**Lockable compliant wrist for assembly robots**

**Who needs it and why**
- Robot cells that push pegs, shafts and bearings into close-fitting holes. Small position errors jam the part or mark it.
- They need a passive wrist (a remote centre compliance device) between robot and gripper. It gives way during insertion and locks while the robot travels.

**Performance**
- Payload: 10 kg, axis upright.
- The part must shift and turn about a point 160 mm beyond the tool face, within 10 mm.
- Travel, one direction at a time: ±2 mm sideways, ±0.5 mm lengthwise, ±1° tilt, ±6° twist.
- Side force at 2 mm of shift: 80 N at most.
- Push 2,646 N and pull 264 N along the axis.
- Locked: no sway at 5 m/s² sideways, with the payload's mass up to 160 mm beyond the tool face.
- Locked: the part's tip, 160 mm out, returns within ±0.1 mm.
- The gripper stays attached if the air or the elastic elements fail.

**Size and mass**
- 55 mm between mounting faces, within a 115 mm circle, 650 g.

**Interfaces**
- Both faces, on a 70 mm circle: two opposite 5 mm dowels at 0° and 180°, M5 through holes at 30°, 150° and 270°, M5 threads at 45°, 165° and 285°. The threads must stand repeated tool changes.
- Gripper spigot: 16 mm, up to 2 mm long.
- Air: 0.39 to 0.68 MPa from the robot's valve, through two M3 fittings for 4 mm tube. No electricity at the wrist.

**Environment**
- Indoor assembly cells with light oil mist.

**Making**
- 500 a year, in small batches.
- We are a precision machine shop with one small, hand-loaded moulding press.
- One fitter builds each unit at a bench. Dedicated tooling is only for pieces needed by the thousand.

The designer's answer:

**What the brief asks of the structure**

The payload weighs 98 N. Released, it must hang almost still lengthwise yet float sideways. Locked, 10 kg at 5 m/s² gives 50 N sideways, 160 mm beyond the tool face. The 2,646 N push is the largest load, so metal must be ready to take part of it.

**1. Put the centre of compliance out at the peg's tip**

Three elastic pads stand between two plates and lean toward the tool. They are stiff lengthwise and soft in shear.

- Upright pads lose: their centre lies at the wrist's half height, 25 mm above the tool face, and the peg tips.
- Plain rubber columns lose: three of 17 mm diameter and 26 mm length give about 47 N/mm lengthwise, so 98 N sinks them 2 mm.

I laminate the rubber instead. Each pad has 22 layers, 0.75 mm thick and 17 mm across, between 21 steel shims of 0.45 mm. With a shear modulus of 0.57 MPa, shear stiffness is 0.57 × 227 mm² / 16.5 mm = 7.8 N/mm. I count on 7.5 N/mm, and estimate 1,430 N/mm lengthwise.

**2. Choose the lean from reach and side force together**

The pads stand on a 38.3 mm radius at half height and lean 4.5°.

- Side stiffness: 3 × 7.5 + 1.5 × 1,422 × sin² 4.5° = 35.6 N/mm, or 71 N at 2 mm.
- Centre: 1.5 × 1,422 × sin 4.5° × cos 4.5° × 38.3 / 35.6 = 179 mm below half height, which is 154 mm beyond the tool face.

At 3° the centre comes in to about 126 mm. At 6° it reaches 160 mm, but 2 mm of shift then takes about 92 N. So 4.5° meets both limits at the rubber's nominal stiffness.

**3. Protect the rubber with metal stops**

A stopper stands on the tool plate. Its three legs pass through slots in the lock cylinder and carry a disc above it.

- Push: after 0.5 mm the lock seat's boss meets the barrel. The pads then carry about 4,260 × 0.5 = 2,130 N and the barrel takes the other 516 N.
- Pull: after 0.5 mm the disc lands on the cylinder's neck. This also holds the gripper if the pads tear.
- Sideways: the slots stop the legs at 3.3 mm, or up to 3.5 mm when the shift points straight at a leg. At 1° of tilt the legs move 3.1 mm at the top of that narrow part, so rated tilt stays free. Above it the slots leave 3.9 mm, and the disc's top moves 3.6 mm.

**4. Lock at two points, with slender tapers**

One cone would hold shift but leave tilt to the rubber. A single rod therefore locks at both ends: a cone enters the lock seat and a pin enters the disc, 34 mm apart.

The 50 N side load becomes 303 N at the seat and 253 N at the disc. On 45° faces without friction, these 556 N would push the rod back with 556 N. Tapers of 10° a side cut that to 98 N. Wide funnels lead into the tapers and catch an end that is 4.2 mm off centre.

The two pairs of tapers are cut to one spacing only within 0.05 mm. Left so, one pair could keep 0.05 × tan 10° = 0.009 mm of play, or ±0.05 mm at the part's tip. The cone bears on the rod's tenon, so I have each tenon ground until both tapers touch within 0.02 mm. That leaves 0.0035 mm, or ±0.02 mm at the tip.

**5. Size the cylinder at the lowest air pressure**

The bore is 22 mm and the tail 7 mm, so 0.39 MPa locks with 342 mm² × 0.39 = 133 N against the 98 N needed. An 18 mm bore would give only 84 N. The release side gives 123 N.

The stroke is 5.5 mm. It drops the pin 1.5 mm below the disc and leaves the cone 4.2 mm of side room.

A phosphor bronze bush guides the rod's upper end, and the bronze cylinder cap its tail. Running clearances of 0.03 mm would let the locked tip move about ±0.2 mm, so the rod has 0.01 mm of play at most, which leaves ±0.07 mm. The rod is stainless 303, in one piece with its piston. Its tail sees 303 N × 6.5 mm / 32 mm³ = 62 MPa at the cap's middle.

**6. Keep everything inside 50 mm**

Both plates are 6061-T6 and 7 mm thick. At a pad's axis that thickness holds a 1.9 mm seat, 1.6 mm of plate under the screw head and a 3 mm head, which ends about 0.3 mm below the mounting face. It also holds a 5 mm wire insert, so tool changes don't wear aluminium threads.

The cylinder hangs in the middle, between the pads. The disc moves in an undercut recess of the robot plate.

**7. Let one shim absorb the pads' length**

Moulded pads may cool up to 1 mm shorter than their mould and scatter by 0.35 mm. Holding 0.5 mm stop gaps by machining alone would mean matching plates to pads. Instead, one shim of 0.1 to 1.8 mm under the lock seat carries seat and stopper together, so it sets both gaps and the lock's position at once.

**How each family is made**

- **Plates:** turned from sawn slugs, drilled and anodised. The pad seats are cut on an angle plate, because they lean.
- **Cylinder, stopper, lock seat:** turned 6061-T6, hard anodised because other pieces slide or land on them. Funnel and taper are cut in one chucking, so they share an axis.
- **Rod, cone, bush, cap:** turned. The rod's journals and pin taper are ground in line. Bush and cap are bored in one chucking in their cylinder, before any seal is in, and each rod is ground to them. Its tenon starts 0.1 mm too long and is ground back while rod, cone, seat and stopper are tried together with marking blue. Each cone's socket is bored to a push fit on its rod's tail, in one chucking with its taper. With 0.01 mm of play there, the cone could sit 0.005 mm off centre and, as the rod turns, move the tip another ±0.03 mm.
- **Pad rubber:** chloroprene, which stands oil mist better than natural rubber. It is compression moulded round its steel, with rubber discs laid between the shims, so nothing has to flow far into 0.75 mm gaps.
- **Pad shims:** 31,500 a year justify a compound die.
- **Pad ends:** turned from free-cutting steel and phosphated for the bond.
- **Setting shims:** laser-cut from spring steel strip. One outline serves every thickness.
- **Bought:** screws, dowels, O-rings, circlip, wire inserts, air fittings and blank labels.

**Air lines**

The two M3 ports sit one above the other, 12.5 mm apart, in the window between two legs. The tubes leave sideways and no cable is needed. The robot's valve should rest in lock.

**Assembly and service**

1. Press the dowels into the pad ends, mould the pads and sort them in threes by length and stiffness.
2. Take cylinder, bush, cap, rod, cone, seat and stopper as one fitted set, with the bush already pressed in and bored. Fold the upper rod seal into its groove from below. Slide in the greased rod from below, then the cap, the same way round as it was bored, and the circlip. The rod must slide freely. Fit the air fittings and test for leaks.
3. Screw the cylinder to the robot plate and drop the stopper through the slots.
4. Set the lock seat on the legs. Screw the cone to the rod, holding it with a pin spanner.
5. Screw on the pads. Measure from their free ends to the seat and pick the shim.
6. Add shim and tool plate, and tighten their screws with the lock applied.

For new piston, cap and tail seals, take off the tool plate, cone and seat, then the circlip. The rod pushes the cap out. The upper rod seal is then hooked out from below and a new one folded in, so the bored bush stays in place. The cap goes back the same way round.

**Check against the brief**

- **10 kg payload:** met by calculation; it sinks the pads 98 / 4,260 = 0.02 mm.
- **Centre at 160 ± 10 mm:** 154 mm by calculation; to be tested.
- **Travel:** clearances met for sideways travel, tilt and twist (6° moves the legs 2.3 mm, and the slots leave at least 3.3 mm), each alone; the pads are to be tested. Lengthwise the stops stand at 0.5 mm with nothing to spare, and the shim's 0.05 mm steps can take 0.025 mm off one way, which misses the target. Both gaps must open to at least 0.525 mm, plus what turning and measuring can err. At 1° of tilt one pad is stretched 0.41 mm, and 0.41 × 1,430 / 227 = 2.6 MPa is well above 3 × 0.57 = 1.7 MPa, where voids are reckoned to start in the rubber. So the present pads miss full tilt and the full 0.5 mm of stretch; the new ones must stay below that stress. Combined full travels can reach a stop early.
- **Side force, 80 N:** 71 N by calculation; to be tested. Only 12% is to spare, and rubber 5 Shore A harder can take more, so the sorting needs an upper limit of stiffness.
- **Push, 2,646 N:** missed with some shims. The metal stop is in place; the pads are to be tested. Each carries 710 N when the stop lands, and I estimate buckling at 720 N. There is no margin: with the gap 0.025 mm too wide, a pad would carry about 745 N, or 780 N once the gap is opened to 0.525 mm for the travel. The pads need thicker rubber layers, to reach the stop before they buckle. More lean and a wider pitch circle must then win back the centre, at a cost in side force and mass. Whether that stays within 80 N, 650 g and the 115 mm circle is still to be worked out.
- **Pull, 264 N:** 88 N per pad, or 0.39 MPa; bond and life to be tested. A jerk onto the pull stop gives 3.1 MPa, or 3.5 MPa when the opened gap is 0.025 mm too wide, which is likely to start voids; the new pads must bear this too.
- **Sway at 5 m/s²:** missed. The lock stays seated, with 133 N against 98 N at the lowest pressure, but the rod's play in its guides still lets the tip move ±0.07 mm, and the tapers' fit another ±0.02 mm. The 253 N at the disc also bends the stopper's three legs by about 0.01 mm, or ±0.05 mm at the tip. The buyer must say whether ±0.14 mm, and a little more for the rod's own bending, counts as no sway. The drag of guides and seals is to be measured, as the air has only 35 N to spare.
- **Tip return, ±0.1 mm:** not shown yet. The guides allow ±0.07 mm and the tapers ±0.02 mm, together ±0.09 mm. As the rod turns, a cone taper 0.002 mm off its axis adds ±0.01 mm and uses up the rest. Run-out limits for cone and pin must be worked out, or the guides' play cut. A bench test must show what an upright, undisturbed tool repeats.
- **Gripper retained:** met; the disc's opening, 15.9 mm at its widest, can't pass the 20 mm neck. At 264 N each M3 stopper screw carries 88 N, or 18 MPa.
- **Size:** met; 50 mm high of 55 mm. The pads' fins reach a 100.8 mm circle, slightly beyond the 98.5 mm plates but within 115 mm.
- **Mass, 650 g:** about 560 g estimated; to be weighed.
- **Interfaces and no electricity:** met; all holes lie on the 70 mm circle at the angles asked, the pilot bore is 16 mm wide and 2 mm deep, and both M3 fittings take 4 mm tube.
- **Oil mist:** suitable rubber chosen; swelling to be tested.
- **500 a year, one fitter:** not shown yet; bench time to be tested, and the press's hours for 1,500 hand-laid pads to be worked out. Dedicated tooling is kept to the pads' own pieces, which are needed by the thousand.

The lock doesn't hold twist, and it isn't meant for a horizontal axis. The brief asks only for an upright axis. Twist stays open: at 5 m/s², each millimetre of payload offset from the axis turns the tool 0.05 N m / 34 N m/rad = 0.08°. The buyer must say what offset and turn to allow; the lock may need a key.

The model that follows still has the 0.5 mm gaps and the present pads. The pads must change first, as a wider gap would load these further beyond buckling. Both hold up its release: until they are changed, the lengthwise travel can fall short, full tilt or a jerk can start voids, and a hard push can buckle a pad.

design.py (build123d, millimetres) builds the pieces and their assembly, and ends with product, the parts list, where each made piece names the folder of its shop programs. Its other words: bodies: what moves as one, the first standing still; joins: how the copies of a body hold; joints: a tree, each at 0 in the pose drawn; flexible: thin and springy; stops: copies that meet at the end of a range; springs: their two ends; order: each copy with the way it comes from, and how far; show: about six seconds of the product at work; stands: false if it is held, hung or bolted down; mounted: what a wall, door or bench holds; part_of: the larger machine; in_place: wound, tied or threaded where it sits; carries: the load of its use; yearly: how many are made in a year; spec: the ratings, loads, sizes and flows of such a product; turn: leaves its place by turning; drives: what moves each axis; tools: tool points with their payload; tolerances: datums, sizes and fits that matter, by piece.

FILE: design.py
"""Lock-up remote centre compliance wrist, 98.5 mm, for a payload of 10 kg.

The robot plate is on top and carries the lock cylinder. The tool plate hangs from it on three laminated pads.
The stopper stands on the tool plate and reaches through the cylinder into the robot plate's recess.
Air lifts the rod to lock: the cone at its lower end draws the tool side to the middle, then cone and pin seat in two slender tapers,
one in the lock seat and one in the stopper's disc. They hold shift and tilt. The lock curbs sway with the axis upright; it isn't made to hold twist.
The wrist is drawn centred and locked. Heights named Z_ are measured from the tool face.
"""
import math

from build123d import *


# Plates
PLATE_D = 98.5
PLATE_T = 7
HEIGHT = 50
EDGE, LEAD = 0.3, 0.5  # broken edges and lead-ins
FIT, RUN = 0.04, 0.01  # play of a pilot and of a ground journal, taken off the shaft
Z_UNDER = HEIGHT - PLATE_T  # underside of the robot plate
CLOCK = 49  # direction of the first pad; the plates' angles are counted from it
THIRDS = (0, 120, 240)
M3, M3_PITCH, M3_CLEAR, M3_BORE, M3_SINK = 3, 0.5, 3.4, 6.1, 6.9
M4, M4_PITCH, M4_CLEAR, M4_SINK = 4, 0.7, 4.5, 9.2

# Mounting faces: each plate has 3 x M5, 3 clearance holes for M5 (ISO 273 fine) and 2 dowel holes 5 H7 on one circle
MOUNT_PCD = 70
INSERT_AT, CLEAR_AT, DOWEL_AT = 75, 60, 30
M5, M5_PITCH, M5_CLEAR = 5, 0.8, 5.3
INSERT_D, INSERT_L, INSERT_SUNK = 6, 5, 0.5  # wire insert M5 x 1 d in its oversize thread
DOWEL_D = 5
BURR = 0.2  # chamfer of a screw hole
PILOT_D = 16  # H7, centres the gripper by a spigot of 2 at most

# Rated compliance, one direction at a time, at the elastic centre
CENTRE = 160  # beyond the tool face
SHIFT, LIFT, TILT, TWIST = 2, 0.5, 1, 6

# Pads, sorted in threes by length and stiffness. In chloroprene of 45 Shore A (G = 0.57 MPa) one is designed for 7.5 N/mm in shear
# and 1,430 N/mm lengthwise. Between rigid plates the three give 35 N/mm sideways, 4,260 N/mm axially, 2,000 N m/rad in tilt,
# 34 N m/rad in twist, and a centre within 4 % of its rated place. Thicker layers would lose that centre, thinner ones buckle before the push stop.
# The ranges are limits, not working strokes: steady tension on the pads is kept to the rated pull, 0.4 MPa.
PAD_R = 38.3  # pitch radius at half height
PAD_LEAN = 4.5
SHIMS, SHIM_D, SHIM_PITCH = 21, 17.5, 1.2  # their rims are the pad's ribs
SHIM_T = 0.45
SHIM_HOLE = 3  # the rubber runs through it
LAYER_D = 17
LAYER_T = SHIM_PITCH - SHIM_T
STACK = SHIMS * SHIM_PITCH + LAYER_T
END_D = 18
END_T, END_HOLE = 7, 6  # with its blind M3; it stands 1.2 to 2.6 deep in the plate
STEP_D, SKIRT = 16, 4.4  # the rubber wraps this step, so that the bond can't peel from its edge
PAD_L = STACK + 2 * END_T
FIN_T, FIN_REACH, FIN_PAST = 3.2, 11, 1.2  # joins all layers, and stays on as a tab
ROOT_T, ROOT_REACH = 2.4, 9.6  # its root runs on over both skirts
PAD_SEAT_D = END_D + 0.2
PAD_GRIP = 1.6  # plate under the pad screw's head
PEG_D, PEG_L, PEG_OUT, PEG_R = 2.5, 6, 1.5, 5.7  # dowel in each end: it sets the fin outward and takes the screw's torque
PEG_HOLE, PEG_DEPTH = 2.7, 2  # in the plates
PEG_DRILLED = 5.2  # in the pad's end
DOWEL_TIGHT = 0.02

# Both ends of the lock seat in a taper of 10 degrees a side: it leaves no play, a side load doesn't ride it open, and it lets go freely.
# The two pairs are cut to one spacing within 0.05; the rod's tenon is then ground until both touch within 0.02.
TAPER, TAPER_L = 10, 1.5
FLARE = 2 * TAPER_L * math.tan(math.radians(TAPER))
ROD_D, TIP_SUNK = 9, 1.5
PIN_D = ROD_D - RUN
TIP_D = PIN_D - FLARE

# Stopper
DISC_D, DISC_SUNK = 43.5, 1.5
DISC_T = 5.5
LEG_BORE = 33
LEG_AT = -15
LEG_OUTER, LEG_INNER = 22, 13  # half angles of a leg
LEG_EDGE = 0.8  # chamfer along its outer edges
LEG_PCD = 38.2
LEG_HOLE = 10  # blind M3
LEG_SCREW_SUNK = 3.5
PIN_HOLE, PIN_MOUTH = 8.4, 9.7
FUNNEL_ANGLE = 120  # catches the pin 4.2 off centre, further than the stops let the disc go
Z_DISC_TOP = HEIGHT - DISC_SUNK
Z_DISC = Z_DISC_TOP - DISC_T
Z_TIP = Z_DISC_TOP - TIP_SUNK
Z_PIN = Z_TIP - LEAD - TAPER_L  # where the pin's taper begins
Z_PIN_HOLE = Z_PIN + TAPER_L * (PIN_D - PIN_HOLE) / FLARE
FUNNEL_D = PIN_D + 2 * (Z_PIN - Z_DISC) * math.tan(math.radians(FUNNEL_ANGLE / 2))
FIRST_LEG = 60  # stopper, seat and cylinder have a window on +X
WINDOW_AT = LEG_AT + FIRST_LEG  # the window that holds the air ports

# Lock seat, on a shim that is picked from 0.1 to 1.8 in steps of 0.05 to suit the length of the three pads:
# they are drawn at their mould's length, cool up to 1 shorter, and scatter by 0.35.
# The shim carries seat and stopper together, so it sets the push stop, the pull stop, the lock's travel and the gap under the lip at once.
SEAT_D, SEAT_T, SEAT_BOSS = 50.5, 2.5, 3
SETTING_D, SETTING_T = 49, 1.5
RECESS_D, RECESS_DEPTH = SEAT_D + 0.5, 1  # for the shim, in the tool plate
SPIGOT_D, SPIGOT_L = 27, 3.5
SETTING_HOLE = SPIGOT_D + 0.4
WELL_DEPTH = 5  # the released cone stays in this well, above the pilot bore, with any shim
THROAT_D, THROAT_L = 15, 0.5  # leaves the rod's tail 4 of room
MOUTH_D = 24  # of the 90 degree funnel, which leaves the released cone 4.2 of room
CONE_D = THROAT_D + FLARE
Z_SETTING = PLATE_T - RECESS_DEPTH
Z_SEAT = Z_SETTING + SETTING_T
Z_FOOT = Z_SEAT + SEAT_T
Z_BOSS = Z_FOOT + SEAT_BOSS
Z_THROAT = Z_BOSS - THROAT_L
Z_FUNNEL = Z_THROAT - TAPER_L
Z_MOUTH = Z_FUNNEL - (MOUTH_D - CONE_D) / 2

# Robot plate
OPENING_D = 47.5
LIP_T = 1.1  # the disc passes under this lip at full tilt
SWAY = 3.9  # room round disc and legs, which move 3.64 at full tilt
FLOOR_GAP = 0.8  # under the disc, whose rim dips 0.41 at full tilt
UNDERCUT_D = DISC_D + 2 * SWAY
FLANGE_D = 56
Z_FLOOR = Z_DISC - FLOOR_GAP
Z_JOINT = 39  # cylinder meets robot plate

# Cylinder
Z_FLANGE = 31
BARREL_D = LEG_BORE
Z_BARREL = Z_BOSS + LIFT  # a push lands the seat's boss here, just before the pads reach their buckling load; the barrel takes the rest
Z_NECK = Z_DISC - LIFT  # a pull lands the disc here
STOP_SWAY, STOP_L = 3.3, 4.5  # the slots narrow at the barrel's end, and stop the legs before anything meets the rod
NECK_D, NECK_FIT = 20, 0.06  # the pressed bush takes 0.02 of this play
BORE, STROKE = 22, 5.5
Z_HEAD, OVERTRAVEL = 35, 0.7
CAP_D, CAP_T, CAP_TIGHT = 23, 5, 0.02  # a light press, so that it guides without play; the rod pushes it out for service
RAMP = 1.4  # length of a 20 degree lead-in for each mm of diameter; the cap's own stops on the one at its seat's end
CAP_END = (CAP_D + BORE) / 2
CAP_LEAD = RAMP * (CAP_D - CAP_END)
EASE = 0.6  # the rings' lead-ins open this much wider: at the mouth, behind the circlip's groove and behind the lock port
EASE_L = RAMP * EASE
RELIEF_D, RELIEF_PAST = BORE + EASE, 0.1  # the lock port opens into this relief, so the piston's ring passes its edge unsqueezed
CAP_PLAY = 0.1  # lets the circlip in
Z_CLIP, CLIP_GROOVE, CLIP_SLOT, CLIP_T = 15.2, 24.1, 1.3, 1.2  # DIN 472 23 x 1.2
NOSE_D, NOSE_L = 12, 1.2
Z_UNLOCK, Z_LOCK = 35, 22.5  # air ports M3 x 0.5
SPOT_D, SPOT_DEPTH = 6, 0.3  # seat of the fitting's gasket
PORT_DEPTH, PASSAGE_D = 4.5, 2
PASSAGE_END = BORE / 2 - 1
BODY_PCD, BODY_SCREW_AT = 37, 13
KEY_D, KEY_L = 3, 8  # dowel that clocks the cylinder
KEY_HOLE = 3.1  # in the robot plate; the neck alone centres
KEY_AT = THIRDS[1] - BODY_SCREW_AT
Z_CAP = Z_CLIP + CLIP_T
Z_ENTRY = Z_CLIP + CLIP_SLOT
Z_RAMP = Z_CAP + CAP_T - CAP_LEAD + CAP_PLAY
Z_RELIEF, Z_RELIEF_END = Z_RAMP + RAMP * (CAP_D - RELIEF_D), Z_LOCK + PASSAGE_D / 2 + RELIEF_PAST
AIR_PORTS = ((FLANGE_D, Z_UNLOCK), (BARREL_D, Z_LOCK))

# Rod and piston in one piece, cone and seals. Bush and cap guide the rod 27 apart; locked, their play is 0.07 either way at the elastic centre.
# Both are bored in line in their cylinder, and each rod is ground to them.
TAIL_D, TAIL_HOLE = 7, 7.5
ROD_HOLE = ROD_D + 0.2
HUB_D, COLLAR_T = 13, 0.8  # a hub below the piston and a collar above it let the air reach its faces
PISTON_D, PISTON_LAND = BORE - 0.2, 1.2
CORD, GLAND, GROOVE_W = 1.5, 1.3, 2  # O-rings squeezed by an eighth, for little drag
BUSH_D, BUSH_L, BUSH_TIGHT = 13, 4.5, 0.03
BUSH_BAND, CAP_BAND = 0.018, 0.021  # IT7, above the drawn size of bush and cap
BUSH_END, BUSH_LEAD = BUSH_D - 0.4, 0.6  # 20 degree lead-in
CONE_RIM, CONE_NOSE = 1.5, 2
CONE_SOCKET = 1.8  # centres the cone on the tail; bored to a push fit on it, without the 0.01 of play drawn here
TENON_D, TENON_FLATS, TENON_L = 6.5, 5, 1.2  # keys the rod to the cone
POCKET_D, POCKET_W, POCKET_L, POCKET_CORNER = 6.8, TENON_FLATS + 0.05, 1, 1  # the tenon bears on its floor
SPANNER_D, SPANNER_PCD, SPANNER_DEPTH = 2, 11, 2  # a pin spanner holds cone and rod while their screw is turned
CONE_L = CONE_RIM + TAPER_L + CONE_NOSE
Z_CONE = Z_FUNNEL - CONE_RIM
Z_TAIL = Z_CONE + CONE_L - CONE_SOCKET - POCKET_L
Z_TENON = Z_TAIL + TENON_L
Z_HUB = Z_CAP + CAP_T + STROKE
Z_COLLAR = Z_HEAD - OVERTRAVEL
Z_CROWN = Z_COLLAR - COLLAR_T
Z_RING = Z_CROWN - PISTON_LAND - GROOVE_W
Z_PISTON = Z_RING - PISTON_LAND
Z_BUSH = Z_NECK - BUSH_L
CAP_GROOVE = NOSE_L + (CAP_T - GROOVE_W) / 2
PISTON_RING, CAP_RING = BORE - 2 * CORD, CAP_D - 2 * CORD  # their bores; each is stretched 2 % in its groove

# Name plate on the rim and port label on the cylinder's flange, both left blank
LABEL_FROM, LABEL_H = -71, 6
LABEL_ARC, LABEL_T = 125, 0.15
PORT_LABEL_FROM, PORT_LABEL_ARC = 16, 45  # beside the ports

UP = (Align.CENTER, Align.CENTER, Align.MIN)
DOWN = (Align.CENTER, Align.CENTER, Align.MAX)
FLIP = Rot(180, 0, 0)


def polar(radius, angle):
    return radius * math.cos(math.radians(angle)), radius * math.sin(math.radians(angle))


def ring_of(pcd, first, count=3):
    """Centres of evenly spaced holes."""
    return [polar(pcd / 2, first + k * 360 / count) for k in range(count)]


def pad_frame(angle):
    """Middle of a pad, above the tool face: Z along the pad, X toward its fin."""
    return Rot(0, 0, angle) * Pos(PAD_R, 0, HEIGHT / 2) * Rot(0, PAD_LEAN, 0)


def half_section(corners, base=0):
    """Half section of a turned piece from (diameter, z) or (diameter, z, chamfer) corners; the height base becomes z = 0."""
    with BuildSketch(Plane.XZ) as section:
        Polygon(*[(c[0] / 2, c[1] - base) for c in corners], align=None)
        for d, z, size in (c for c in corners if len(c) == 3):
            chamfer(section.vertices().sort_by_distance((d / 2, z - base, 0))[0], size)
    return section.sketch


def leg_outline(sway=0):
    """Section of the stopper's leg on +X, or of the slot that leaves it that much room."""
    outer, inner = DISC_D / 2, LEG_BORE / 2
    with BuildSketch() as leg:
        with BuildLine():
            ThreePointArc(polar(outer, -LEG_OUTER), (outer, 0), polar(outer, LEG_OUTER))
            Line(polar(outer, LEG_OUTER), polar(inner, LEG_INNER))
            ThreePointArc(polar(inner, LEG_INNER), (inner, 0), polar(inner, -LEG_INNER))
            Line(polar(inner, -LEG_INNER), polar(outer, -LEG_OUTER))
        make_face()
        if sway:
            offset(amount=sway)
    return leg.sketch


def three_times(sketch, first):
    with BuildSketch() as pattern:
        with PolarLocations(0, 3, first):
            add(sketch)
    return pattern.sketch


def leg_flank():
    """The side of a leg that faces the window on +X: its root in the bore, and both ends of the chamfer on its outer edge."""
    root, tip = Vector(polar(LEG_BORE / 2, FIRST_LEG - LEG_INNER)), Vector(polar(DISC_D / 2, FIRST_LEG - LEG_OUTER))
    heel = Vector(polar(DISC_D / 2, FIRST_LEG - LEG_OUTER + math.degrees(2 * LEG_EDGE / DISC_D)))
    return root, tip - (tip - root).normalized() * LEG_EDGE, heel


def window_outline():
    """The gap on +X between two legs, running past the stopper's wall on both sides."""
    root, knee, heel = leg_flank()
    near, far = root.add((root - knee) * 0.5), heel.add(heel - knee)
    side = [(near.X, near.Y), (knee.X, knee.Y), (far.X, far.Y), (DISC_D, far.Y)]
    with BuildSketch() as window:
        Polygon(*[(x, -y) for x, y in side], *reversed(side), align=None)
    return window.sketch


INSERT_HOLES, CLEAR_HOLES, DOWEL_HOLES = ring_of(MOUNT_PCD, INSERT_AT), ring_of(MOUNT_PCD, CLEAR_AT), ring_of(MOUNT_PCD, DOWEL_AT, 2)
MOUNT_HOLES = ((INSERT_HOLES, INSERT_D, BURR), (CLEAR_HOLES, M5_CLEAR, BURR), (DOWEL_HOLES, DOWEL_D, EDGE))
SHIM_PLACES = [Pos(0, 0, -STACK / 2 + LAYER_T + k * SHIM_PITCH) for k in range(SHIMS)]
END_PLACES = [Pos(0, 0, -PAD_L / 2), Pos(0, 0, PAD_L / 2) * FLIP]  # tool side, robot side
PEG_PLACE = Pos(PEG_R, 0, -PEG_OUT)  # on a pad's end


def pad_seat_mouths(z):
    """Where the three pads' axes pass through a plate's inner face."""
    return ring_of(2 * (PAD_R + (z - HEIGHT / 2) * math.tan(math.radians(PAD_LEAN))), 0)


def pad_seat_cutter():
    """What a pad's seat takes out of a plate: the seat at z = 0, and beneath it the dowel's hole and the screw's."""
    with BuildPart() as cutter:
        Cylinder(PAD_SEAT_D / 2, END_T / 2, align=UP)
        Cylinder(M3_CLEAR / 2, PAD_GRIP, align=DOWN)
        with Locations((0, 0, -PAD_GRIP)):
            Cylinder(M3_BORE / 2, PLATE_T, align=DOWN)
        with Locations((PEG_R, 0)):
            Cylinder(PEG_HOLE / 2, PEG_DEPTH, align=DOWN)
            Cone(PEG_HOLE / 2, PEG_HOLE / 2 + BURR, BURR, align=DOWN)
    return cutter.part


def make_robot_plate():
    """z = 0 is the face that the cylinder is screwed to; the first pad is on +X."""
    top, floor = HEIGHT - Z_JOINT, Z_FLOOR - Z_JOINT
    section = half_section([
        (NECK_D, Z_JOINT, LEAD), (FLANGE_D, Z_JOINT, EDGE), (FLANGE_D, Z_UNDER), (PLATE_D, Z_UNDER, EDGE), (PLATE_D, HEIGHT, EDGE),
        (OPENING_D, HEIGHT, EDGE), (OPENING_D, HEIGHT - LIP_T), (UNDERCUT_D, HEIGHT - LIP_T), (UNDERCUT_D, Z_FLOOR), (NECK_D, Z_FLOOR, EDGE)], Z_JOINT)
    slots, seat = three_times(leg_outline(SWAY), LEG_AT), pad_seat_cutter()
    with BuildPart() as plate:
        revolve(section, Axis.Z)
        extrude(slots, amount=floor, mode=Mode.SUBTRACT)
        for centres, d, lead in MOUNT_HOLES:
            with Locations(Plane.XY.offset(top)), Locations(*centres):
                CounterSinkHole(d / 2, d / 2 + lead, PLATE_T, 90)
        with Locations(Plane.XY.offset(floor)), Locations(*ring_of(BODY_PCD, WINDOW_AT + BODY_SCREW_AT)):
            CounterSinkHole(M4_CLEAR / 2, M4_SINK / 2, floor, 90)
        with Locations(Pos(polar(BODY_PCD / 2, WINDOW_AT + KEY_AT)) * FLIP):
            CounterSinkHole(KEY_HOLE / 2, KEY_HOLE / 2 + EDGE, floor, 90)
        with Locations(*[Pos(0, 0, -Z_JOINT) * pad_frame(a) * END_PLACES[1] for a in THIRDS]):
            add(seat, mode=Mode.SUBTRACT)
        with Locations(Plane.XY.offset(Z_UNDER - Z_JOINT)), Locations(*pad_seat_mouths(Z_UNDER)):
            Cone(PAD_SEAT_D / 2 + EDGE, PAD_SEAT_D / 2 - EDGE, 2 * EDGE, align=UP, mode=Mode.SUBTRACT)
    return plate.part


def make_tool_plate():
    """z = 0 is the tool face; the first pad is on +X."""
    well, seat = PLATE_T - WELL_DEPTH, pad_seat_cutter()
    section = half_section([
        (PILOT_D, 0, EDGE), (PLATE_D, 0, EDGE), (PLATE_D, PLATE_T, EDGE), (RECESS_D, PLATE_T, EDGE), (RECESS_D, Z_SETTING),
        (SPIGOT_D, Z_SETTING, LEAD), (SPIGOT_D, well), (PILOT_D, well, EDGE)])
    with BuildPart() as plate:
        revolve(section, Axis.Z)
        for centres, d, lead in MOUNT_HOLES:
            with Locations(*centres), Locations(FLIP):
                CounterSinkHole(d / 2, d / 2 + lead, PLATE_T, 90)
        with Locations(*ring_of(LEG_PCD, LEG_AT)), Locations(FLIP):
            CounterBoreHole(M3_CLEAR / 2, M3_BORE / 2, LEG_SCREW_SUNK, PLATE_T)
        with Locations(*[pad_frame(a) * END_PLACES[0] for a in THIRDS]):
            add(seat, mode=Mode.SUBTRACT)
        with Locations(Plane.XY.offset(PLATE_T)), Locations(*pad_seat_mouths(PLATE_T)):
            Cone(PAD_SEAT_D / 2 - EDGE, PAD_SEAT_D / 2 + EDGE, 2 * EDGE, align=DOWN, mode=Mode.SUBTRACT)
    return plate.part


def make_cylinder():
    """z = 0 is the barrel's end; the air ports face +X."""
    joint, flange_t, seal_d = Z_JOINT - Z_BARREL, Z_JOINT - Z_FLANGE, ROD_D + 2 * GLAND
    section = half_section([
        (CAP_D + EASE, Z_BARREL), (BARREL_D, Z_BARREL, LEAD), (BARREL_D, Z_FLANGE), (FLANGE_D, Z_FLANGE, EDGE), (FLANGE_D, Z_JOINT, EDGE),
        (NECK_D - NECK_FIT, Z_JOINT), (NECK_D - NECK_FIT, Z_NECK, LEAD), (BUSH_D, Z_NECK, EDGE), (BUSH_D, Z_BUSH), (seal_d, Z_BUSH),
        (seal_d, Z_BUSH - GROOVE_W), (ROD_HOLE, Z_BUSH - GROOVE_W), (ROD_HOLE, Z_HEAD, EDGE), (BORE, Z_HEAD), (BORE, Z_RELIEF_END + EASE_L),
        (RELIEF_D, Z_RELIEF_END), (RELIEF_D, Z_RELIEF), (CAP_D, Z_RAMP), (CAP_D, Z_ENTRY + EASE_L), (CAP_D + EASE, Z_ENTRY),
        (CLIP_GROOVE, Z_ENTRY), (CLIP_GROOVE, Z_CLIP), (CAP_D, Z_CLIP), (CAP_D, Z_BARREL + EASE_L)], Z_BARREL)
    stops, slots = three_times(leg_outline(STOP_SWAY), FIRST_LEG), three_times(leg_outline(SWAY), FIRST_LEG)
    with BuildPart() as cylinder:
        revolve(section, Axis.Z)
        extrude(stops, amount=STOP_L, mode=Mode.SUBTRACT)
        extrude(Pos(0, 0, STOP_L) * slots, amount=joint - STOP_L, mode=Mode.SUBTRACT)
        with Locations(Plane.XY.offset(joint)):
            with Locations(*ring_of(BODY_PCD, BODY_SCREW_AT)):
                CounterSinkHole(M4 / 2, M4 / 2 + BURR, flange_t, 90)
            with Locations(polar(BODY_PCD / 2, KEY_AT)):
                CounterSinkHole((KEY_D - DOWEL_TIGHT) / 2, KEY_D / 2 + EDGE, flange_t, 90)
        for d, z in AIR_PORTS:
            face = d / 2 - SPOT_DEPTH
            with Locations(Plane.YZ.offset(face)), Locations((0, z - Z_BARREL)):
                Cylinder(SPOT_D / 2, SPOT_DEPTH, align=UP, mode=Mode.SUBTRACT)
                Cylinder(M3 / 2, PORT_DEPTH, align=DOWN, mode=Mode.SUBTRACT)
                Cylinder(PASSAGE_D / 2, face - PASSAGE_END, align=DOWN, mode=Mode.SUBTRACT)
    return cylinder.part


def make_stopper():
    """z = 0 is the legs' feet; a window faces +X."""
    section = half_section([
        (LEG_BORE, Z_FOOT, EDGE), (DISC_D, Z_FOOT), (DISC_D, Z_DISC_TOP, EDGE), (PIN_HOLE, Z_DISC_TOP, (PIN_MOUTH - PIN_HOLE) / 2),
        (PIN_HOLE, Z_PIN_HOLE), (PIN_D, Z_PIN), (FUNNEL_D, Z_DISC), (LEG_BORE, Z_DISC)], Z_FOOT)
    windows = three_times(window_outline(), 0)
    with BuildPart() as stopper:
        revolve(section, Axis.Z)
        extrude(windows, amount=Z_DISC - Z_FOOT, mode=Mode.SUBTRACT)
        with Locations(*ring_of(LEG_PCD, FIRST_LEG)):
            Cylinder(M3 / 2, LEG_HOLE, align=UP, mode=Mode.SUBTRACT)
    return stopper.part


def make_lock_seat():
    """z = 0 lies on the setting shim."""
    section = half_section([
        (MOUTH_D, Z_SEAT - SPIGOT_L), (SPIGOT_D - FIT, Z_SEAT - SPIGOT_L, EDGE), (SPIGOT_D - FIT, Z_SEAT), (SEAT_D, Z_SEAT, EDGE),
        (SEAT_D, Z_FOOT, EDGE), (LEG_BORE - FIT, Z_FOOT), (LEG_BORE - FIT, Z_BOSS, LEAD), (THROAT_D, Z_BOSS, EDGE), (THROAT_D, Z_THROAT),
        (CONE_D, Z_FUNNEL), (MOUTH_D, Z_MOUTH)], Z_SEAT)
    with BuildPart() as seat:
        revolve(section, Axis.Z)
        with Locations(*ring_of(LEG_PCD, FIRST_LEG)):
            Hole(M3_CLEAR / 2)
    return seat.part


def make_setting_shim():
    with BuildPart() as shim:
        with BuildSketch():
            Circle(SETTING_D / 2)
            Circle(SETTING_HOLE / 2, mode=Mode.SUBTRACT)
            with Locations(*ring_of(LEG_PCD, FIRST_LEG)):
                Circle(M3_CLEAR / 2, mode=Mode.SUBTRACT)
        extrude(amount=SETTING_T)
    return shim.part


def make_cylinder_cap():
    """z = 0 is the end of the nose. The cap is also the tail's bearing."""
    top, outer, low, high = NOSE_L + CAP_T, CAP_D + CAP_TIGHT, CAP_GROOVE, CAP_GROOVE + GROOVE_W
    section = half_section([
        (TAIL_D, 0, BURR), (NOSE_D, 0, EDGE), (NOSE_D, NOSE_L), (outer, NOSE_L), (outer, low), (CAP_D - 2 * GLAND, low),
        (CAP_D - 2 * GLAND, high), (outer, high), (outer, top - CAP_LEAD), (CAP_END, top), (TAIL_D, top, EDGE), (TAIL_D, high),
        (TAIL_D + 2 * GLAND, high), (TAIL_D + 2 * GLAND, low), (TAIL_D, low)])
    with BuildPart() as cap:
        revolve(section, Axis.Z)
    return cap.part


def make_rod():
    """z = 0 is the tenon's end, in the cone. The hub lands on the cap when the lock is released; the upper end is the lock pin."""
    tail, root = TAIL_D - RUN, BORE - 2 * GLAND
    section = half_section([
        (M3, Z_TAIL), (TENON_D, Z_TAIL, BURR), (TENON_D, Z_TENON), (tail, Z_TENON + (tail - TENON_D) / 2), (tail, Z_HUB), (HUB_D, Z_HUB, EDGE),
        (HUB_D, Z_PISTON), (PISTON_D, Z_PISTON, EDGE), (PISTON_D, Z_RING), (root, Z_RING), (root, Z_RING + GROOVE_W), (PISTON_D, Z_RING + GROOVE_W),
        (PISTON_D, Z_CROWN, EDGE), (HUB_D, Z_CROWN), (HUB_D, Z_COLLAR, EDGE), (PIN_D, Z_COLLAR), (PIN_D, Z_PIN), (TIP_D, Z_TIP - LEAD),
        (TIP_D - 2 * LEAD, Z_TIP), (0, Z_TIP), (0, Z_TAIL + TAIL_HOLE), (M3, Z_TAIL + TAIL_HOLE)], Z_TAIL)
    with BuildPart() as rod:
        revolve(section, Axis.Z)
        with BuildSketch():
            Rectangle(TAIL_D, TAIL_D)
            Rectangle(TAIL_D, TENON_FLATS, mode=Mode.SUBTRACT)
        extrude(amount=TENON_L, mode=Mode.SUBTRACT)
    return rod.part


def make_rod_bush():
    """z = 0 is pressed down on the cylinder's shoulder, and closes the groove of the upper rod seal."""
    outer = BUSH_D + BUSH_TIGHT
    section = half_section([(ROD_D, 0, BURR), (BUSH_END, 0), (outer, BUSH_LEAD), (outer, BUSH_L, EDGE), (ROD_D, BUSH_L, BURR)])
    with BuildPart() as bush:
        revolve(section, Axis.Z)
    return bush.part


def make_lock_cone():
    """z = 0 is the end that shows in the tool plate's bore."""
    socket = CONE_L - CONE_SOCKET
    section = half_section([
        (M3_SINK, 0), (CONE_D, 0, EDGE), (CONE_D, CONE_RIM), (THROAT_D, CONE_RIM + TAPER_L), (THROAT_D - 2 * CONE_NOSE, CONE_L),
        (TAIL_D, CONE_L, BURR), (TAIL_D, socket), (M3_CLEAR, socket), (M3_CLEAR, (M3_SINK - M3_CLEAR) / 2)])
    with BuildPart() as cone:
        revolve(section, Axis.Z)
        with BuildSketch(Plane.XY.offset(socket)) as pocket:
            Circle(POCKET_D / 2)
            Rectangle(TAIL_D, POCKET_W, mode=Mode.INTERSECT)
            fillet([v for v in pocket.vertices() if abs(v.Y) > POCKET_CORNER], POCKET_CORNER)
        extrude(amount=-POCKET_L, mode=Mode.SUBTRACT)
        with Locations(*ring_of(SPANNER_PCD, 0, 2)):
            Cylinder(SPANNER_D / 2, SPANNER_DEPTH, align=UP, mode=Mode.SUBTRACT)
    return cone.part


def pad_end_blank():
    """The outside of a pad's end: z = 0 lies in the plate's seat; the rubber is bonded to the other face and round the step."""
    section = half_section([(0, 0), (END_D, 0, EDGE), (END_D, END_T - SKIRT), (STEP_D, END_T - SKIRT), (STEP_D, END_T), (0, END_T)])
    with BuildPart() as blank:
        revolve(section, Axis.Z)
    return blank.part


def make_pad_end():
    blank = pad_end_blank()
    with BuildPart() as end:
        add(blank)
        Cylinder(M3 / 2, END_HOLE, align=UP, mode=Mode.SUBTRACT)
        with Locations(Pos(PEG_R, 0) * FLIP):
            CounterSinkHole((PEG_D - DOWEL_TIGHT) / 2, PEG_D / 2 + BURR, PEG_DRILLED, 90)
    return end.part


def make_pad_shim():
    with BuildPart() as shim:
        with BuildSketch():
            Circle(SHIM_D / 2)
            Circle(SHIM_HOLE / 2, mode=Mode.SUBTRACT)
        extrude(amount=SHIM_T)
    return shim.part


def pad_outline():
    """The room of the rubber with its metal: stack, skirts, fin and the fin's root. The origin is the pad's middle."""
    outward = (Align.MIN, Align.CENTER, Align.CENTER)
    with BuildPart() as outline:
        Cylinder(LAYER_D / 2, STACK)
        with Locations(*[(0, 0, side * (STACK + SKIRT) / 2) for side in (-1, 1)]):
            Cylinder(END_D / 2, SKIRT)
        Box(FIN_REACH, FIN_T, STACK + 2 * FIN_PAST, align=outward)
        Box(ROOT_REACH, ROOT_T, STACK + 2 * SKIRT, align=outward)
    return outline.part


def make_pad_rubber():
    """The layers between the shims, the skirts round both ends, and the fin."""
    outline, shim, end = pad_outline(), make_pad_shim(), pad_end_blank()
    with BuildPart() as rubber:
        add(outline)
        with Locations(*SHIM_PLACES):
            add(shim, mode=Mode.SUBTRACT)
        with Locations(*END_PLACES):
            add(end, mode=Mode.SUBTRACT)
    return rubber.part


# Bought parts
PAD_SCREW_L, LEG_SCREW_L, BODY_SCREW_L, CONE_SCREW_L = 6, 12, 10, 8
M3_HEAD, M3_KEY, M3_SOCKET = 5.5, 2.5, 1.6
SUNK_HEAD = {M3: (6.72, 2, 1.3), M4: (8.96, 2.5, 1.8)}  # ISO 10642: head, key, depth of the socket
CLIP_LUG, CLIP_BACK, CLIP_EYE, CLIP_GAP = 4.2, 2.5, 2, 5.1
TUBE_D, FITTING_KEY = 4, 1.5  # miniature push-in fitting, M3; a key turns it through the tube's bore
FITTING_D, FITTING_L, FITTING_STUD, GASKET_D, GASKET_L = 8, 14, 3, 5, 1.5
SLEEVE_D, SLEEVE_L, BEAD_D, BEAD_T, COLLAR_L = 5.4, 3, 6.2, 1, 2


def make_cap_screw(length):
    """ISO 4762 M3"""
    section = half_section([(0, -length), (M3, -length, EDGE), (M3, 0), (M3_HEAD, 0), (M3_HEAD, M3, EDGE), (0, M3)])
    with BuildPart() as screw:
        revolve(section, Axis.Z)
        with BuildSketch(Plane.XY.offset(M3)):
            RegularPolygon(M3_KEY / 2, 6, major_radius=False)
        extrude(amount=-M3_SOCKET, mode=Mode.SUBTRACT)
    return screw.part


def make_sunk_screw(d, length):
    """ISO 10642"""
    head, key, socket = SUNK_HEAD[d]
    section = half_section([(0, -length), (d, -length, d / 10), (d, (d - head) / 2), (head, 0), (0, 0)])
    with BuildPart() as screw:
        revolve(section, Axis.Z)
        with BuildSketch():
            RegularPolygon(key / 2, 6, major_radius=False)
        extrude(amount=-socket, mode=Mode.SUBTRACT)
    return screw.part


def make_o_ring(bore):
    with BuildPart() as ring:
        Torus((bore + CORD) / 2, CORD / 2)
    return ring.part


def make_sleeve(inner, outer, length, edge):
    """A wire insert or, without a bore, a dowel."""
    with BuildPart() as sleeve:
        Cylinder(outer / 2, length, align=UP)
        if inner:
            Hole(inner / 2)
        chamfer(sleeve.edges().filter_by(GeomType.CIRCLE), edge)
    return sleeve.part


def make_circlip():
    outer = CLIP_GROOVE / 2
    reach, across = outer - CLIP_LUG + CLIP_EYE, CLIP_GAP / 2 + CLIP_EYE
    turn = math.asin(across / reach)
    with BuildPart() as ring:
        with BuildSketch() as flat:
            Circle(outer + CLIP_BACK)
            with Locations((0, -0.2 * CLIP_BACK)):
                Circle(outer - 0.8 * CLIP_BACK, mode=Mode.SUBTRACT)  # the ring thins toward its lugs
            with Locations(Rot(0, 0, math.degrees(turn))), Locations((-CLIP_GAP / 4, -outer)):
                Rectangle(2 * CLIP_EYE + CLIP_GAP / 2, 2 * CLIP_LUG)
            mirror(about=Plane.YZ)
            Circle(outer, mode=Mode.INTERSECT)
            Rectangle(CLIP_GAP, 2 * outer, align=(Align.CENTER, Align.MAX), mode=Mode.SUBTRACT)
            fillet(flat.vertices(), 0.2 * CLIP_BACK)
            with Locations(*[(side * across, -reach * math.cos(turn)) for side in (-1, 1)]):
                Circle(CLIP_EYE / 2, mode=Mode.SUBTRACT)
        extrude(amount=CLIP_T)
    return ring.part


def make_fitting():
    """z = 0 seats on the port's spot face."""
    low, tube_end = FITTING_L - SLEEVE_L, 2 * GASKET_L
    section = half_section([
        (0, -FITTING_STUD), (M3, -FITTING_STUD, EDGE), (M3, 0), (GASKET_D, 0), (GASKET_D, GASKET_L), (FITTING_D, GASKET_L, LEAD), (FITTING_D, FITTING_L, EDGE),
        (SLEEVE_D, FITTING_L), (SLEEVE_D, low + BEAD_T), (BEAD_D, low + BEAD_T), (BEAD_D, low), (TUBE_D, low), (TUBE_D, tube_end), (0, tube_end)])
    with BuildPart() as body:
        revolve(section, Axis.Z)
        with BuildSketch():
            RegularPolygon(FITTING_KEY / 2, 6, major_radius=False)
        extrude(amount=max(tube_end, FITTING_STUD), both=True, mode=Mode.SUBTRACT)
    return body.part


def make_fitting_collar():
    low, top = FITTING_L - SLEEVE_L, FITTING_L + COLLAR_L
    section = half_section([
        (TUBE_D, low), (BEAD_D, low), (BEAD_D, low + BEAD_T), (SLEEVE_D, low + BEAD_T), (SLEEVE_D, top - BEAD_T),
        (FITTING_D, top - BEAD_T), (FITTING_D, top, EDGE), (TUBE_D, top, EDGE)])
    with BuildPart() as collar:
        revolve(section, Axis.Z)
    return collar.part


def make_label(d, arc):
    section = half_section([(d, 0), (d + 2 * LABEL_T, 0), (d + 2 * LABEL_T, LABEL_H), (d, LABEL_H)])
    with BuildPart() as label:
        revolve(section, Axis.Z, arc)
    return label.part


PLATES = Rot(0, 0, CLOCK)
CORE = Rot(0, 0, CLOCK + WINDOW_AT)
PADS = [PLATES * pad_frame(a) for a in THIRDS]
PORTS = [CORE * Pos(d / 2 - SPOT_DEPTH, 0, z) * Rot(0, 90, 0) for d, z in AIR_PORTS]

if __name__ == "__main__":
    rubber, shim, pad_end = make_pad_rubber(), make_pad_shim(), make_pad_end()
    pad_screw, leg_screw, body_screw = make_cap_screw(PAD_SCREW_L), make_cap_screw(LEG_SCREW_L), make_sunk_screw(M4, BODY_SCREW_L)
    insert, peg = make_sleeve(M5, INSERT_D, INSERT_L, BURR), make_sleeve(0, PEG_D, PEG_L, PEG_D / 10)
    fitting, collar = make_fitting(), make_fitting_collar()
    z_cap_seals = Z_CAP - NOSE_L + CAP_GROOVE + GROOVE_W / 2
    z_body_screw = Z_FLOOR - (M4_SINK - SUNK_HEAD[M4][0]) / 2
    z_cone_screw = Z_CONE + (M3_SINK - SUNK_HEAD[M3][0]) / 2
    assembly = Compound(children=[
        PLATES * Pos(0, 0, Z_JOINT) * make_robot_plate(),  # Robot plate-1
        CORE * Pos(0, 0, Z_BARREL) * make_cylinder(),  # Cylinder-1
        *[CORE * Pos(x, y, z_body_screw) * body_screw for x, y in ring_of(BODY_PCD, BODY_SCREW_AT)],  # Cylinder screw
        CORE * Pos(*polar(BODY_PCD / 2, KEY_AT), Z_JOINT + KEY_D - KEY_L) * make_sleeve(0, KEY_D, KEY_L, EDGE),  # Cylinder dowel-1
        Pos(0, 0, Z_BUSH) * make_rod_bush(),  # Rod bush-1
        Pos(0, 0, Z_BUSH - GROOVE_W / 2) * make_o_ring(ROD_D),  # Upper rod seal-1
        Pos(0, 0, Z_CAP - NOSE_L) * make_cylinder_cap(),  # Cylinder cap-1
        Pos(0, 0, z_cap_seals) * make_o_ring(CAP_RING),  # Cap seal-1
        Pos(0, 0, z_cap_seals) * make_o_ring(TAIL_D),  # Lower rod seal-1
        CORE * Pos(0, 0, Z_CLIP) * make_circlip(),  # Circlip-1
        *[port * fitting for port in PORTS],  # Air fitting
        *[port * collar for port in PORTS],  # Fitting collar
        Pos(0, 0, Z_TAIL) * make_rod(),  # Rod-1
        Pos(0, 0, Z_RING + GROOVE_W / 2) * make_o_ring(PISTON_RING),  # Piston seal-1
        Pos(0, 0, Z_CONE) * make_lock_cone(),  # Lock cone-1
        Pos(0, 0, z_cone_screw) * FLIP * make_sunk_screw(M3, CONE_SCREW_L),  # Cone screw-1
        PLATES * make_tool_plate(),  # Tool plate-1
        CORE * Pos(0, 0, Z_SETTING) * make_setting_shim(),  # Setting shim-1
        CORE * Pos(0, 0, Z_SEAT) * make_lock_seat(),  # Lock seat-1
        CORE * Pos(0, 0, Z_FOOT) * make_stopper(),  # Stopper-1
        *[CORE * Pos(x, y, LEG_SCREW_SUNK) * FLIP * leg_screw for x, y in ring_of(LEG_PCD, FIRST_LEG)],  # Stopper screw
        *[pad * rubber for pad in PADS],  # Pad rubber
        *[pad * place * shim for pad in PADS for place in SHIM_PLACES],  # Pad shim
        *[pad * place * pad_end for place in END_PLACES for pad in PADS],  # Pad end
        *[pad * place * PEG_PLACE * peg for place in END_PLACES for pad in PADS],  # Pad dowel
        *[pad * place * Pos(0, 0, -PAD_GRIP) * FLIP * pad_screw for place in END_PLACES for pad in PADS],  # Pad screw
        *[PLATES * Pos(x, y, z - INSERT_SUNK - INSERT_L) * insert for z in (PLATE_T, HEIGHT) for x, y in INSERT_HOLES],  # Thread insert
        Rot(0, 0, LABEL_FROM) * Pos(0, 0, Z_UNDER + (PLATE_T - LABEL_H) / 2) * make_label(PLATE_D, LABEL_ARC),  # Name plate-1
        CORE * Rot(0, 0, PORT_LABEL_FROM) * Pos(0, 0, Z_UNLOCK - LABEL_H / 2) * make_label(FLANGE_D, PORT_LABEL_ARC),  # Port label-1
    ])


def copies(name, first, last):
    return [f"{name}-{k}" for k in range(first, last + 1)]


def shims_of(pad):
    return copies("Pad shim", (pad - 1) * SHIMS + 1, pad * SHIMS)


def thread(male, d, pitch, start, end):
    return {"male": male, "d": d, "pitch": pitch, "from": [0, 0, start], "to": [0, 0, end]}


def o_ring(bore):
    return {"bought": f"ORING {bore:g}x{CORD}", "material": "rubber NBR", "finish": "black rubber"}


def from_below(*names, travel=30):
    return {"put": list(names), "from": [0, 0, -1], "travel": travel}


def from_above(*names, travel=30):
    return {"put": list(names), "from": [0, 0, 1], "travel": travel}


def along(place, sign=1):
    return [sign * v for v in Plane(place).z_dir]


def point_on(place, z):
    return list((place * Pos(0, 0, z)).position)


def elastic(name, kind, on, moves, axis, travel):
    """A freedom that the pads give, once the lock is released."""
    return {"name": name, "type": kind, "on": on, "moves": moves, "at": ELASTIC_CENTRE, "axis": axis, "range": travel, "after": {"lock": -STROKE}}


ALUMINIUM, ANODISED, PHOSPHATED = "aluminium 6061-T6", "#404348 anodised aluminium", "#42464a phosphated steel"
FITTING = "miniature push-in pneumatic fitting M3, 4 mm tube, straight, inside hexagon 1.5, with gasket, 10 bar"
ELASTIC_CENTRE = [0, 0, -CENTRE]
AIR_LEAST, AIR_MOST = 0.39, 0.68  # MPa
PISTON_AREA = math.pi / 4 * (BORE**2 - ROD_D**2)  # the smaller side, which releases; the side that locks is 8 % larger
PAYLOAD, PUSH, PULL = 10, 2646, 264  # kg, N, N

product = {
    "name": "Lock-up remote centre compliance wrist, 98.5 mm",
    "yearly": 500,
    "pieces": {
        "Robot plate": {"folder": "robot_plate", "material": ALUMINIUM, "finish": ANODISED},
        "Tool plate": {"folder": "tool_plate", "material": ALUMINIUM, "finish": ANODISED},
        "Cylinder": {"folder": "cylinder", "material": ALUMINIUM, "finish": ANODISED},
        "Stopper": {"folder": "stopper", "material": ALUMINIUM, "finish": ANODISED},
        "Lock seat": {"folder": "lock_seat", "material": ALUMINIUM, "finish": ANODISED},
        "Setting shim": {"folder": "setting_shim", "material": "spring steel", "finish": "blackened spring steel"},
        "Cylinder cap": {"folder": "cylinder_cap", "material": "phosphor bronze", "finish": "bronze"},
        "Rod": {"folder": "rod", "material": "stainless steel 303", "finish": "stainless steel"},
        "Rod bush": {"folder": "rod_bush", "material": "phosphor bronze", "finish": "bronze"},
        "Lock cone": {"folder": "lock_cone", "material": "stainless steel 303", "finish": "stainless steel"},
        "Pad rubber": {"folder": "pad_rubber", "material": "rubber CR", "finish": "#42464a rubber"},
        "Pad shim": {"folder": "pad_shim", "material": "steel DC01", "finish": PHOSPHATED},
        "Pad end": {"folder": "pad_end", "material": "free-cutting steel 11SMnPb30", "finish": PHOSPHATED},
        "Pad screw": {"bought": f"ISO4762 M3x{PAD_SCREW_L}", "finish": "stainless steel"},
        "Stopper screw": {"bought": f"ISO4762 M3x{LEG_SCREW_L}", "finish": "blackened steel"},
        "Cylinder screw": {"bought": f"ISO10642 M4x{BODY_SCREW_L}", "finish": "blackened steel"},
        "Cone screw": {"bought": f"ISO10642 M3x{CONE_SCREW_L}", "finish": "stainless steel"},
        "Cylinder dowel": {"bought": f"ISO2338 {KEY_D}x{KEY_L}", "finish": "steel"},
        "Pad dowel": {"bought": f"ISO2338 {PEG_D}x{PEG_L}", "finish": "steel"},
        "Piston seal": o_ring(PISTON_RING),
        "Cap seal": o_ring(CAP_RING),
        "Upper rod seal": o_ring(ROD_D),
        "Lower rod seal": o_ring(TAIL_D),
        "Circlip": {"bought": "bore circlip DIN 472 23 x 1.2, groove 24.1 x 1.3", "material": "spring steel", "finish": "blackened spring steel", "grams": 1.3, "flexible": True},
        "Thread insert": {"bought": "wire thread insert DIN 8140 M5 x 5", "material": "stainless steel 304", "finish": "stainless steel", "grams": 0.3,
                          "threads": [thread(True, INSERT_D, M5_PITCH, INSERT_L, 0), thread(False, M5, M5_PITCH, INSERT_L, 0)]},
        "Air fitting": {"bought": FITTING, "material": "brass", "finish": "nickel", "grams": 3, "threads": [thread(True, M3, M3_PITCH, 0, -FITTING_STUD)]},
        "Fitting collar": {"bought": FITTING, "material": "acetal (POM)", "finish": "#2a86c0 plastic", "grams": 0.1},
        "Name plate": {"bought": "self-adhesive polyester name plate 107 x 6, blank", "material": "PET", "finish": "#e4e8ea plastic", "grams": 0.1},
        "Port label": {"bought": "self-adhesive polyester label 22 x 6, blank", "material": "PET", "finish": "#e4e8ea plastic", "grams": 0.03},
    },
    # A pad's steel ends go with the plates. Its stack of rubber and shims shears evenly between them, and is listed as one body
    "bodies": {
        "robot side": ["Robot plate-1", "Cylinder-1"],
        **{f"pad {k}": [f"Pad rubber-{k}", *shims_of(k)] for k in (1, 2, 3)},
        "tool side": ["Tool plate-1", "Setting shim-1", "Lock seat-1", "Stopper-1", *copies("Stopper screw", 1, 3), *copies("Pad end", 1, 3),
                      *copies("Pad dowel", 1, 3), *copies("Pad screw", 1, 3), *copies("Thread insert", 1, 3)],
        "lock rod": ["Rod-1", "Piston seal-1", "Lock cone-1", "Cone screw-1"],
    },
    # The rubber is also bonded to both steel ends, which lie in other bodies, and every screw is set with threadlocker
    "joins": [
        ["Cylinder cap-1", "Cylinder-1", "press"],
        ["Rod bush-1", "Cylinder-1", "press"],
        ["Cylinder dowel-1", "Cylinder-1", "press"],
        *[[f"Pad dowel-{k}", f"Pad end-{k}", "press"] for k in range(1, 7)],
        ["Name plate-1", "Robot plate-1", "glue"],
        ["Port label-1", "Cylinder-1", "glue"],
        *[[f"Pad rubber-{k}", name, "overmould"] for k in (1, 2, 3) for name in shims_of(k)],
    ],
    # Bush and cap are turned to the plus side, for seats of H7: the press alone holds the bush against the air, and both guide the rod
    "tolerances": {
        "Rod bush": {"features": [{"at": [(BUSH_D + BUSH_TIGHT) / 2, 0, BUSH_L / 2], "size": [0, BUSH_BAND]}]},
        "Cylinder cap": {"features": [{"at": [(CAP_D + CAP_TIGHT) / 2, 0, z], "size": [0, CAP_BAND]} for z in (CAP_GROOVE - LEAD, CAP_GROOVE + GROOVE_W + LEAD)]},
        "Cylinder": {"features": [{"at": [d / 2, 0, z - Z_BARREL], "size": "H7"} for d, z in ((BUSH_D, Z_BUSH + BUSH_L / 2), (CAP_D, Z_CAP + CAP_T / 2))]},
    },
    # The three pads work side by side and give all six freedoms together; the list strings these through one pad each
    # Shift, tilt and twist have their rated ranges; the legs meet their stops later, at 3.3 mm, 1.06 degrees and 10 degrees
    "joints": [
        elastic("shift x", "slide", "robot side", "pad 1", [1, 0, 0], [-SHIFT, SHIFT]),
        elastic("shift y", "slide", "pad 1", "pad 2", [0, 1, 0], [-SHIFT, SHIFT]),
        elastic("shift z", "slide", "pad 2", "pad 3", [0, 0, 1], [-LIFT, LIFT]),
        elastic("centre", "ball", "pad 3", "tool side", [0, 0, 1], {"tilt": [-TILT, TILT], "lean": [-TILT, TILT], "turn": [-TWIST, TWIST]}),
        {"name": "lock", "type": "slide", "on": "robot side", "moves": "lock rod", "at": [0, 0, Z_PISTON], "axis": [0, 0, 1], "range": [-STROKE, 0]},
    ],
    "stops": [
        {"joint": "lock", "at": 0, "between": ["Lock cone-1", "Lock seat-1"]},
        {"joint": "lock", "at": 0, "between": ["Rod-1", "Stopper-1"]},
        {"joint": "lock", "at": -STROKE, "between": ["Rod-1", "Cylinder cap-1"]},
        {"joint": "shift z", "at": LIFT, "between": ["Lock seat-1", "Cylinder-1"]},
        {"joint": "shift z", "at": -LIFT, "between": ["Stopper-1", "Cylinder-1"]},
    ],
    # The rubber is vulcanised to both steel ends in its mould, so it pulls and pushes.
    "springs": [{"copy": f"Pad rubber-{k}", "from": ["robot side", point_on(pad, STACK / 2)], "to": ["tool side", point_on(pad, -STACK / 2)]}
                for k, pad in enumerate(PADS, 1)],
    # Supply: air of 0.39 to 0.68 MPa from the robot's 4/2 valve, which rests in lock. Air fitting-2 leads under the piston and locks,
    # Air fitting-1 leads above it and releases. The wrist has no electrics; tubes, valve, throttles and stop circuit are the robot's.
    "drives": [{"joint": "lock", "by": ["Cylinder-1", "Rod-1"], "rated": round(AIR_LEAST * PISTON_AREA), "peak": round(AIR_MOST * PISTON_AREA), "speed": 50}],
    "tools": [{"on": "Tool plate-1", "at": ELASTIC_CENTRE, "payload_kg": PAYLOAD}],
    "order": [
        {"put": ["Cylinder-1"]},
        from_above("Rod bush-1"),
        from_below("Upper rod seal-1"),  # folded into its groove once the bush is bored
        from_above("Cylinder dowel-1"),
        {"group": "plunger", "steps": [{"put": ["Rod-1"]}, from_below("Piston seal-1")]},
        from_below("@plunger", travel=40),
        {"group": "cap", "steps": [{"put": ["Cylinder cap-1"]}, from_above("Cap seal-1"), from_above("Lower rod seal-1")]},
        from_below("@cap"),
        from_below("Circlip-1"),
        *[{"put": [f"Air fitting-{k}", f"Fitting collar-{k}"], "from": along(port), "travel": 20} for k, port in enumerate(PORTS, 1)],
        {"put": ["Port label-1"], "from": [*polar(1, CLOCK + WINDOW_AT + PORT_LABEL_FROM + PORT_LABEL_ARC / 2), 0], "travel": 20},
        {"group": "top", "steps": [{"put": ["Robot plate-1"]}, from_above(*copies("Thread insert", 4, 6))]},
        from_above("@top"),
        from_above(*copies("Cylinder screw", 1, 3)),
        from_above("Stopper-1", travel=45),
        from_below("Lock seat-1"),
        from_below("Lock cone-1"),
        from_below("Cone screw-1"),
        *[step for k, pad in enumerate(PADS, 1) for step in (
            {"group": f"pad {k}", "steps": [
                {"put": [f"Pad end-{k}", *shims_of(k), f"Pad end-{k + 3}"]},
                {"put": [f"Pad dowel-{k}"], "from": along(pad, -1), "travel": 10},
                {"put": [f"Pad dowel-{k + 3}"], "from": along(pad), "travel": 10},
                {"put": [f"Pad rubber-{k}"], "in_place": "moulded"}]},
            {"put": [f"@pad {k}"], "from": along(pad, -1), "travel": 45},
            {"put": [f"Pad screw-{k + 3}"], "from": along(pad), "travel": 15})],
        from_below("Setting shim-1"),
        {"group": "bottom", "steps": [{"put": ["Tool plate-1"]}, from_below(*copies("Thread insert", 1, 3))]},
        from_below("@bottom"),
        from_below(*copies("Stopper screw", 1, 3)),
        *[{"put": [f"Pad screw-{k}"], "from": along(pad, -1), "travel": 15} for k, pad in enumerate(PADS, 1)],
        {"put": ["Name plate-1"], "from": [*polar(1, LABEL_FROM + LABEL_ARC / 2), 0], "travel": 30},
    ],
    "show": [
        {"move": {"lock": -STROKE}, "seconds": 0.5},
        {"move": {"shift x": SHIFT}, "seconds": 0.4},
        {"move": {"shift x": 0, "shift y": SHIFT}, "seconds": 0.4},
        {"move": {"shift x": -SHIFT, "shift y": 0}, "seconds": 0.4},
        {"move": {"shift x": 0, "shift y": -SHIFT}, "seconds": 0.4},
        {"move": {"shift y": 0, "centre.tilt": TILT}, "seconds": 0.4},
        {"move": {"centre.tilt": 0, "centre.lean": TILT}, "seconds": 0.4},
        {"move": {"centre.tilt": -TILT, "centre.lean": 0}, "seconds": 0.4},
        {"move": {"centre.tilt": 0, "centre.lean": -TILT}, "seconds": 0.4},
        {"move": {"centre.lean": 0, "centre.turn": TWIST}, "seconds": 0.5},
        {"move": {"centre.turn": -TWIST}, "seconds": 0.6},
        {"move": {"centre.turn": 0, "shift z": LIFT}, "seconds": 0.4},
        {"move": {"shift z": -LIFT}, "seconds": 0.3},
        {"move": {"shift z": 0}, "seconds": 0.2},
        {"move": {"lock": 0}, "seconds": 0.5},
    ],
    "stands": False,
    "mounted": ["Robot plate-1"],
    "part_of": "assembly robot",
    "carries": [{"on": ["Tool plate-1"], "newtons": PAYLOAD * 9.81}],
    "spec": {
        "grams": 560,
        "size": [PLATE_D, PLATE_D, HEIGHT],
        "mates": [["Robot plate-1", f"PCD {MOUNT_PCD}"], ["Tool plate-1", f"PCD {MOUNT_PCD}"], ["Cylinder-1", "M3"]],
        "loads": [
            {"on": "Tool plate-1", "newtons": PUSH, "way": [0, 0, 1]},
            {"on": "Tool plate-1", "newtons": PULL, "way": [0, 0, -1]},
            {"in": "Cylinder-1", "bar": 10 * AIR_MOST},
        ],
        "flows": [
            {"of": "air", "bar": 10 * AIR_MOST, "in": point_on(port, FITTING_L), "out": [*polar(HUB_D / 2 + 2, CLOCK + WINDOW_AT), z], "bore": 1}
            for port, z in zip(PORTS, ((Z_CROWN + Z_HEAD) / 2, Z_LOCK))],
    },
}
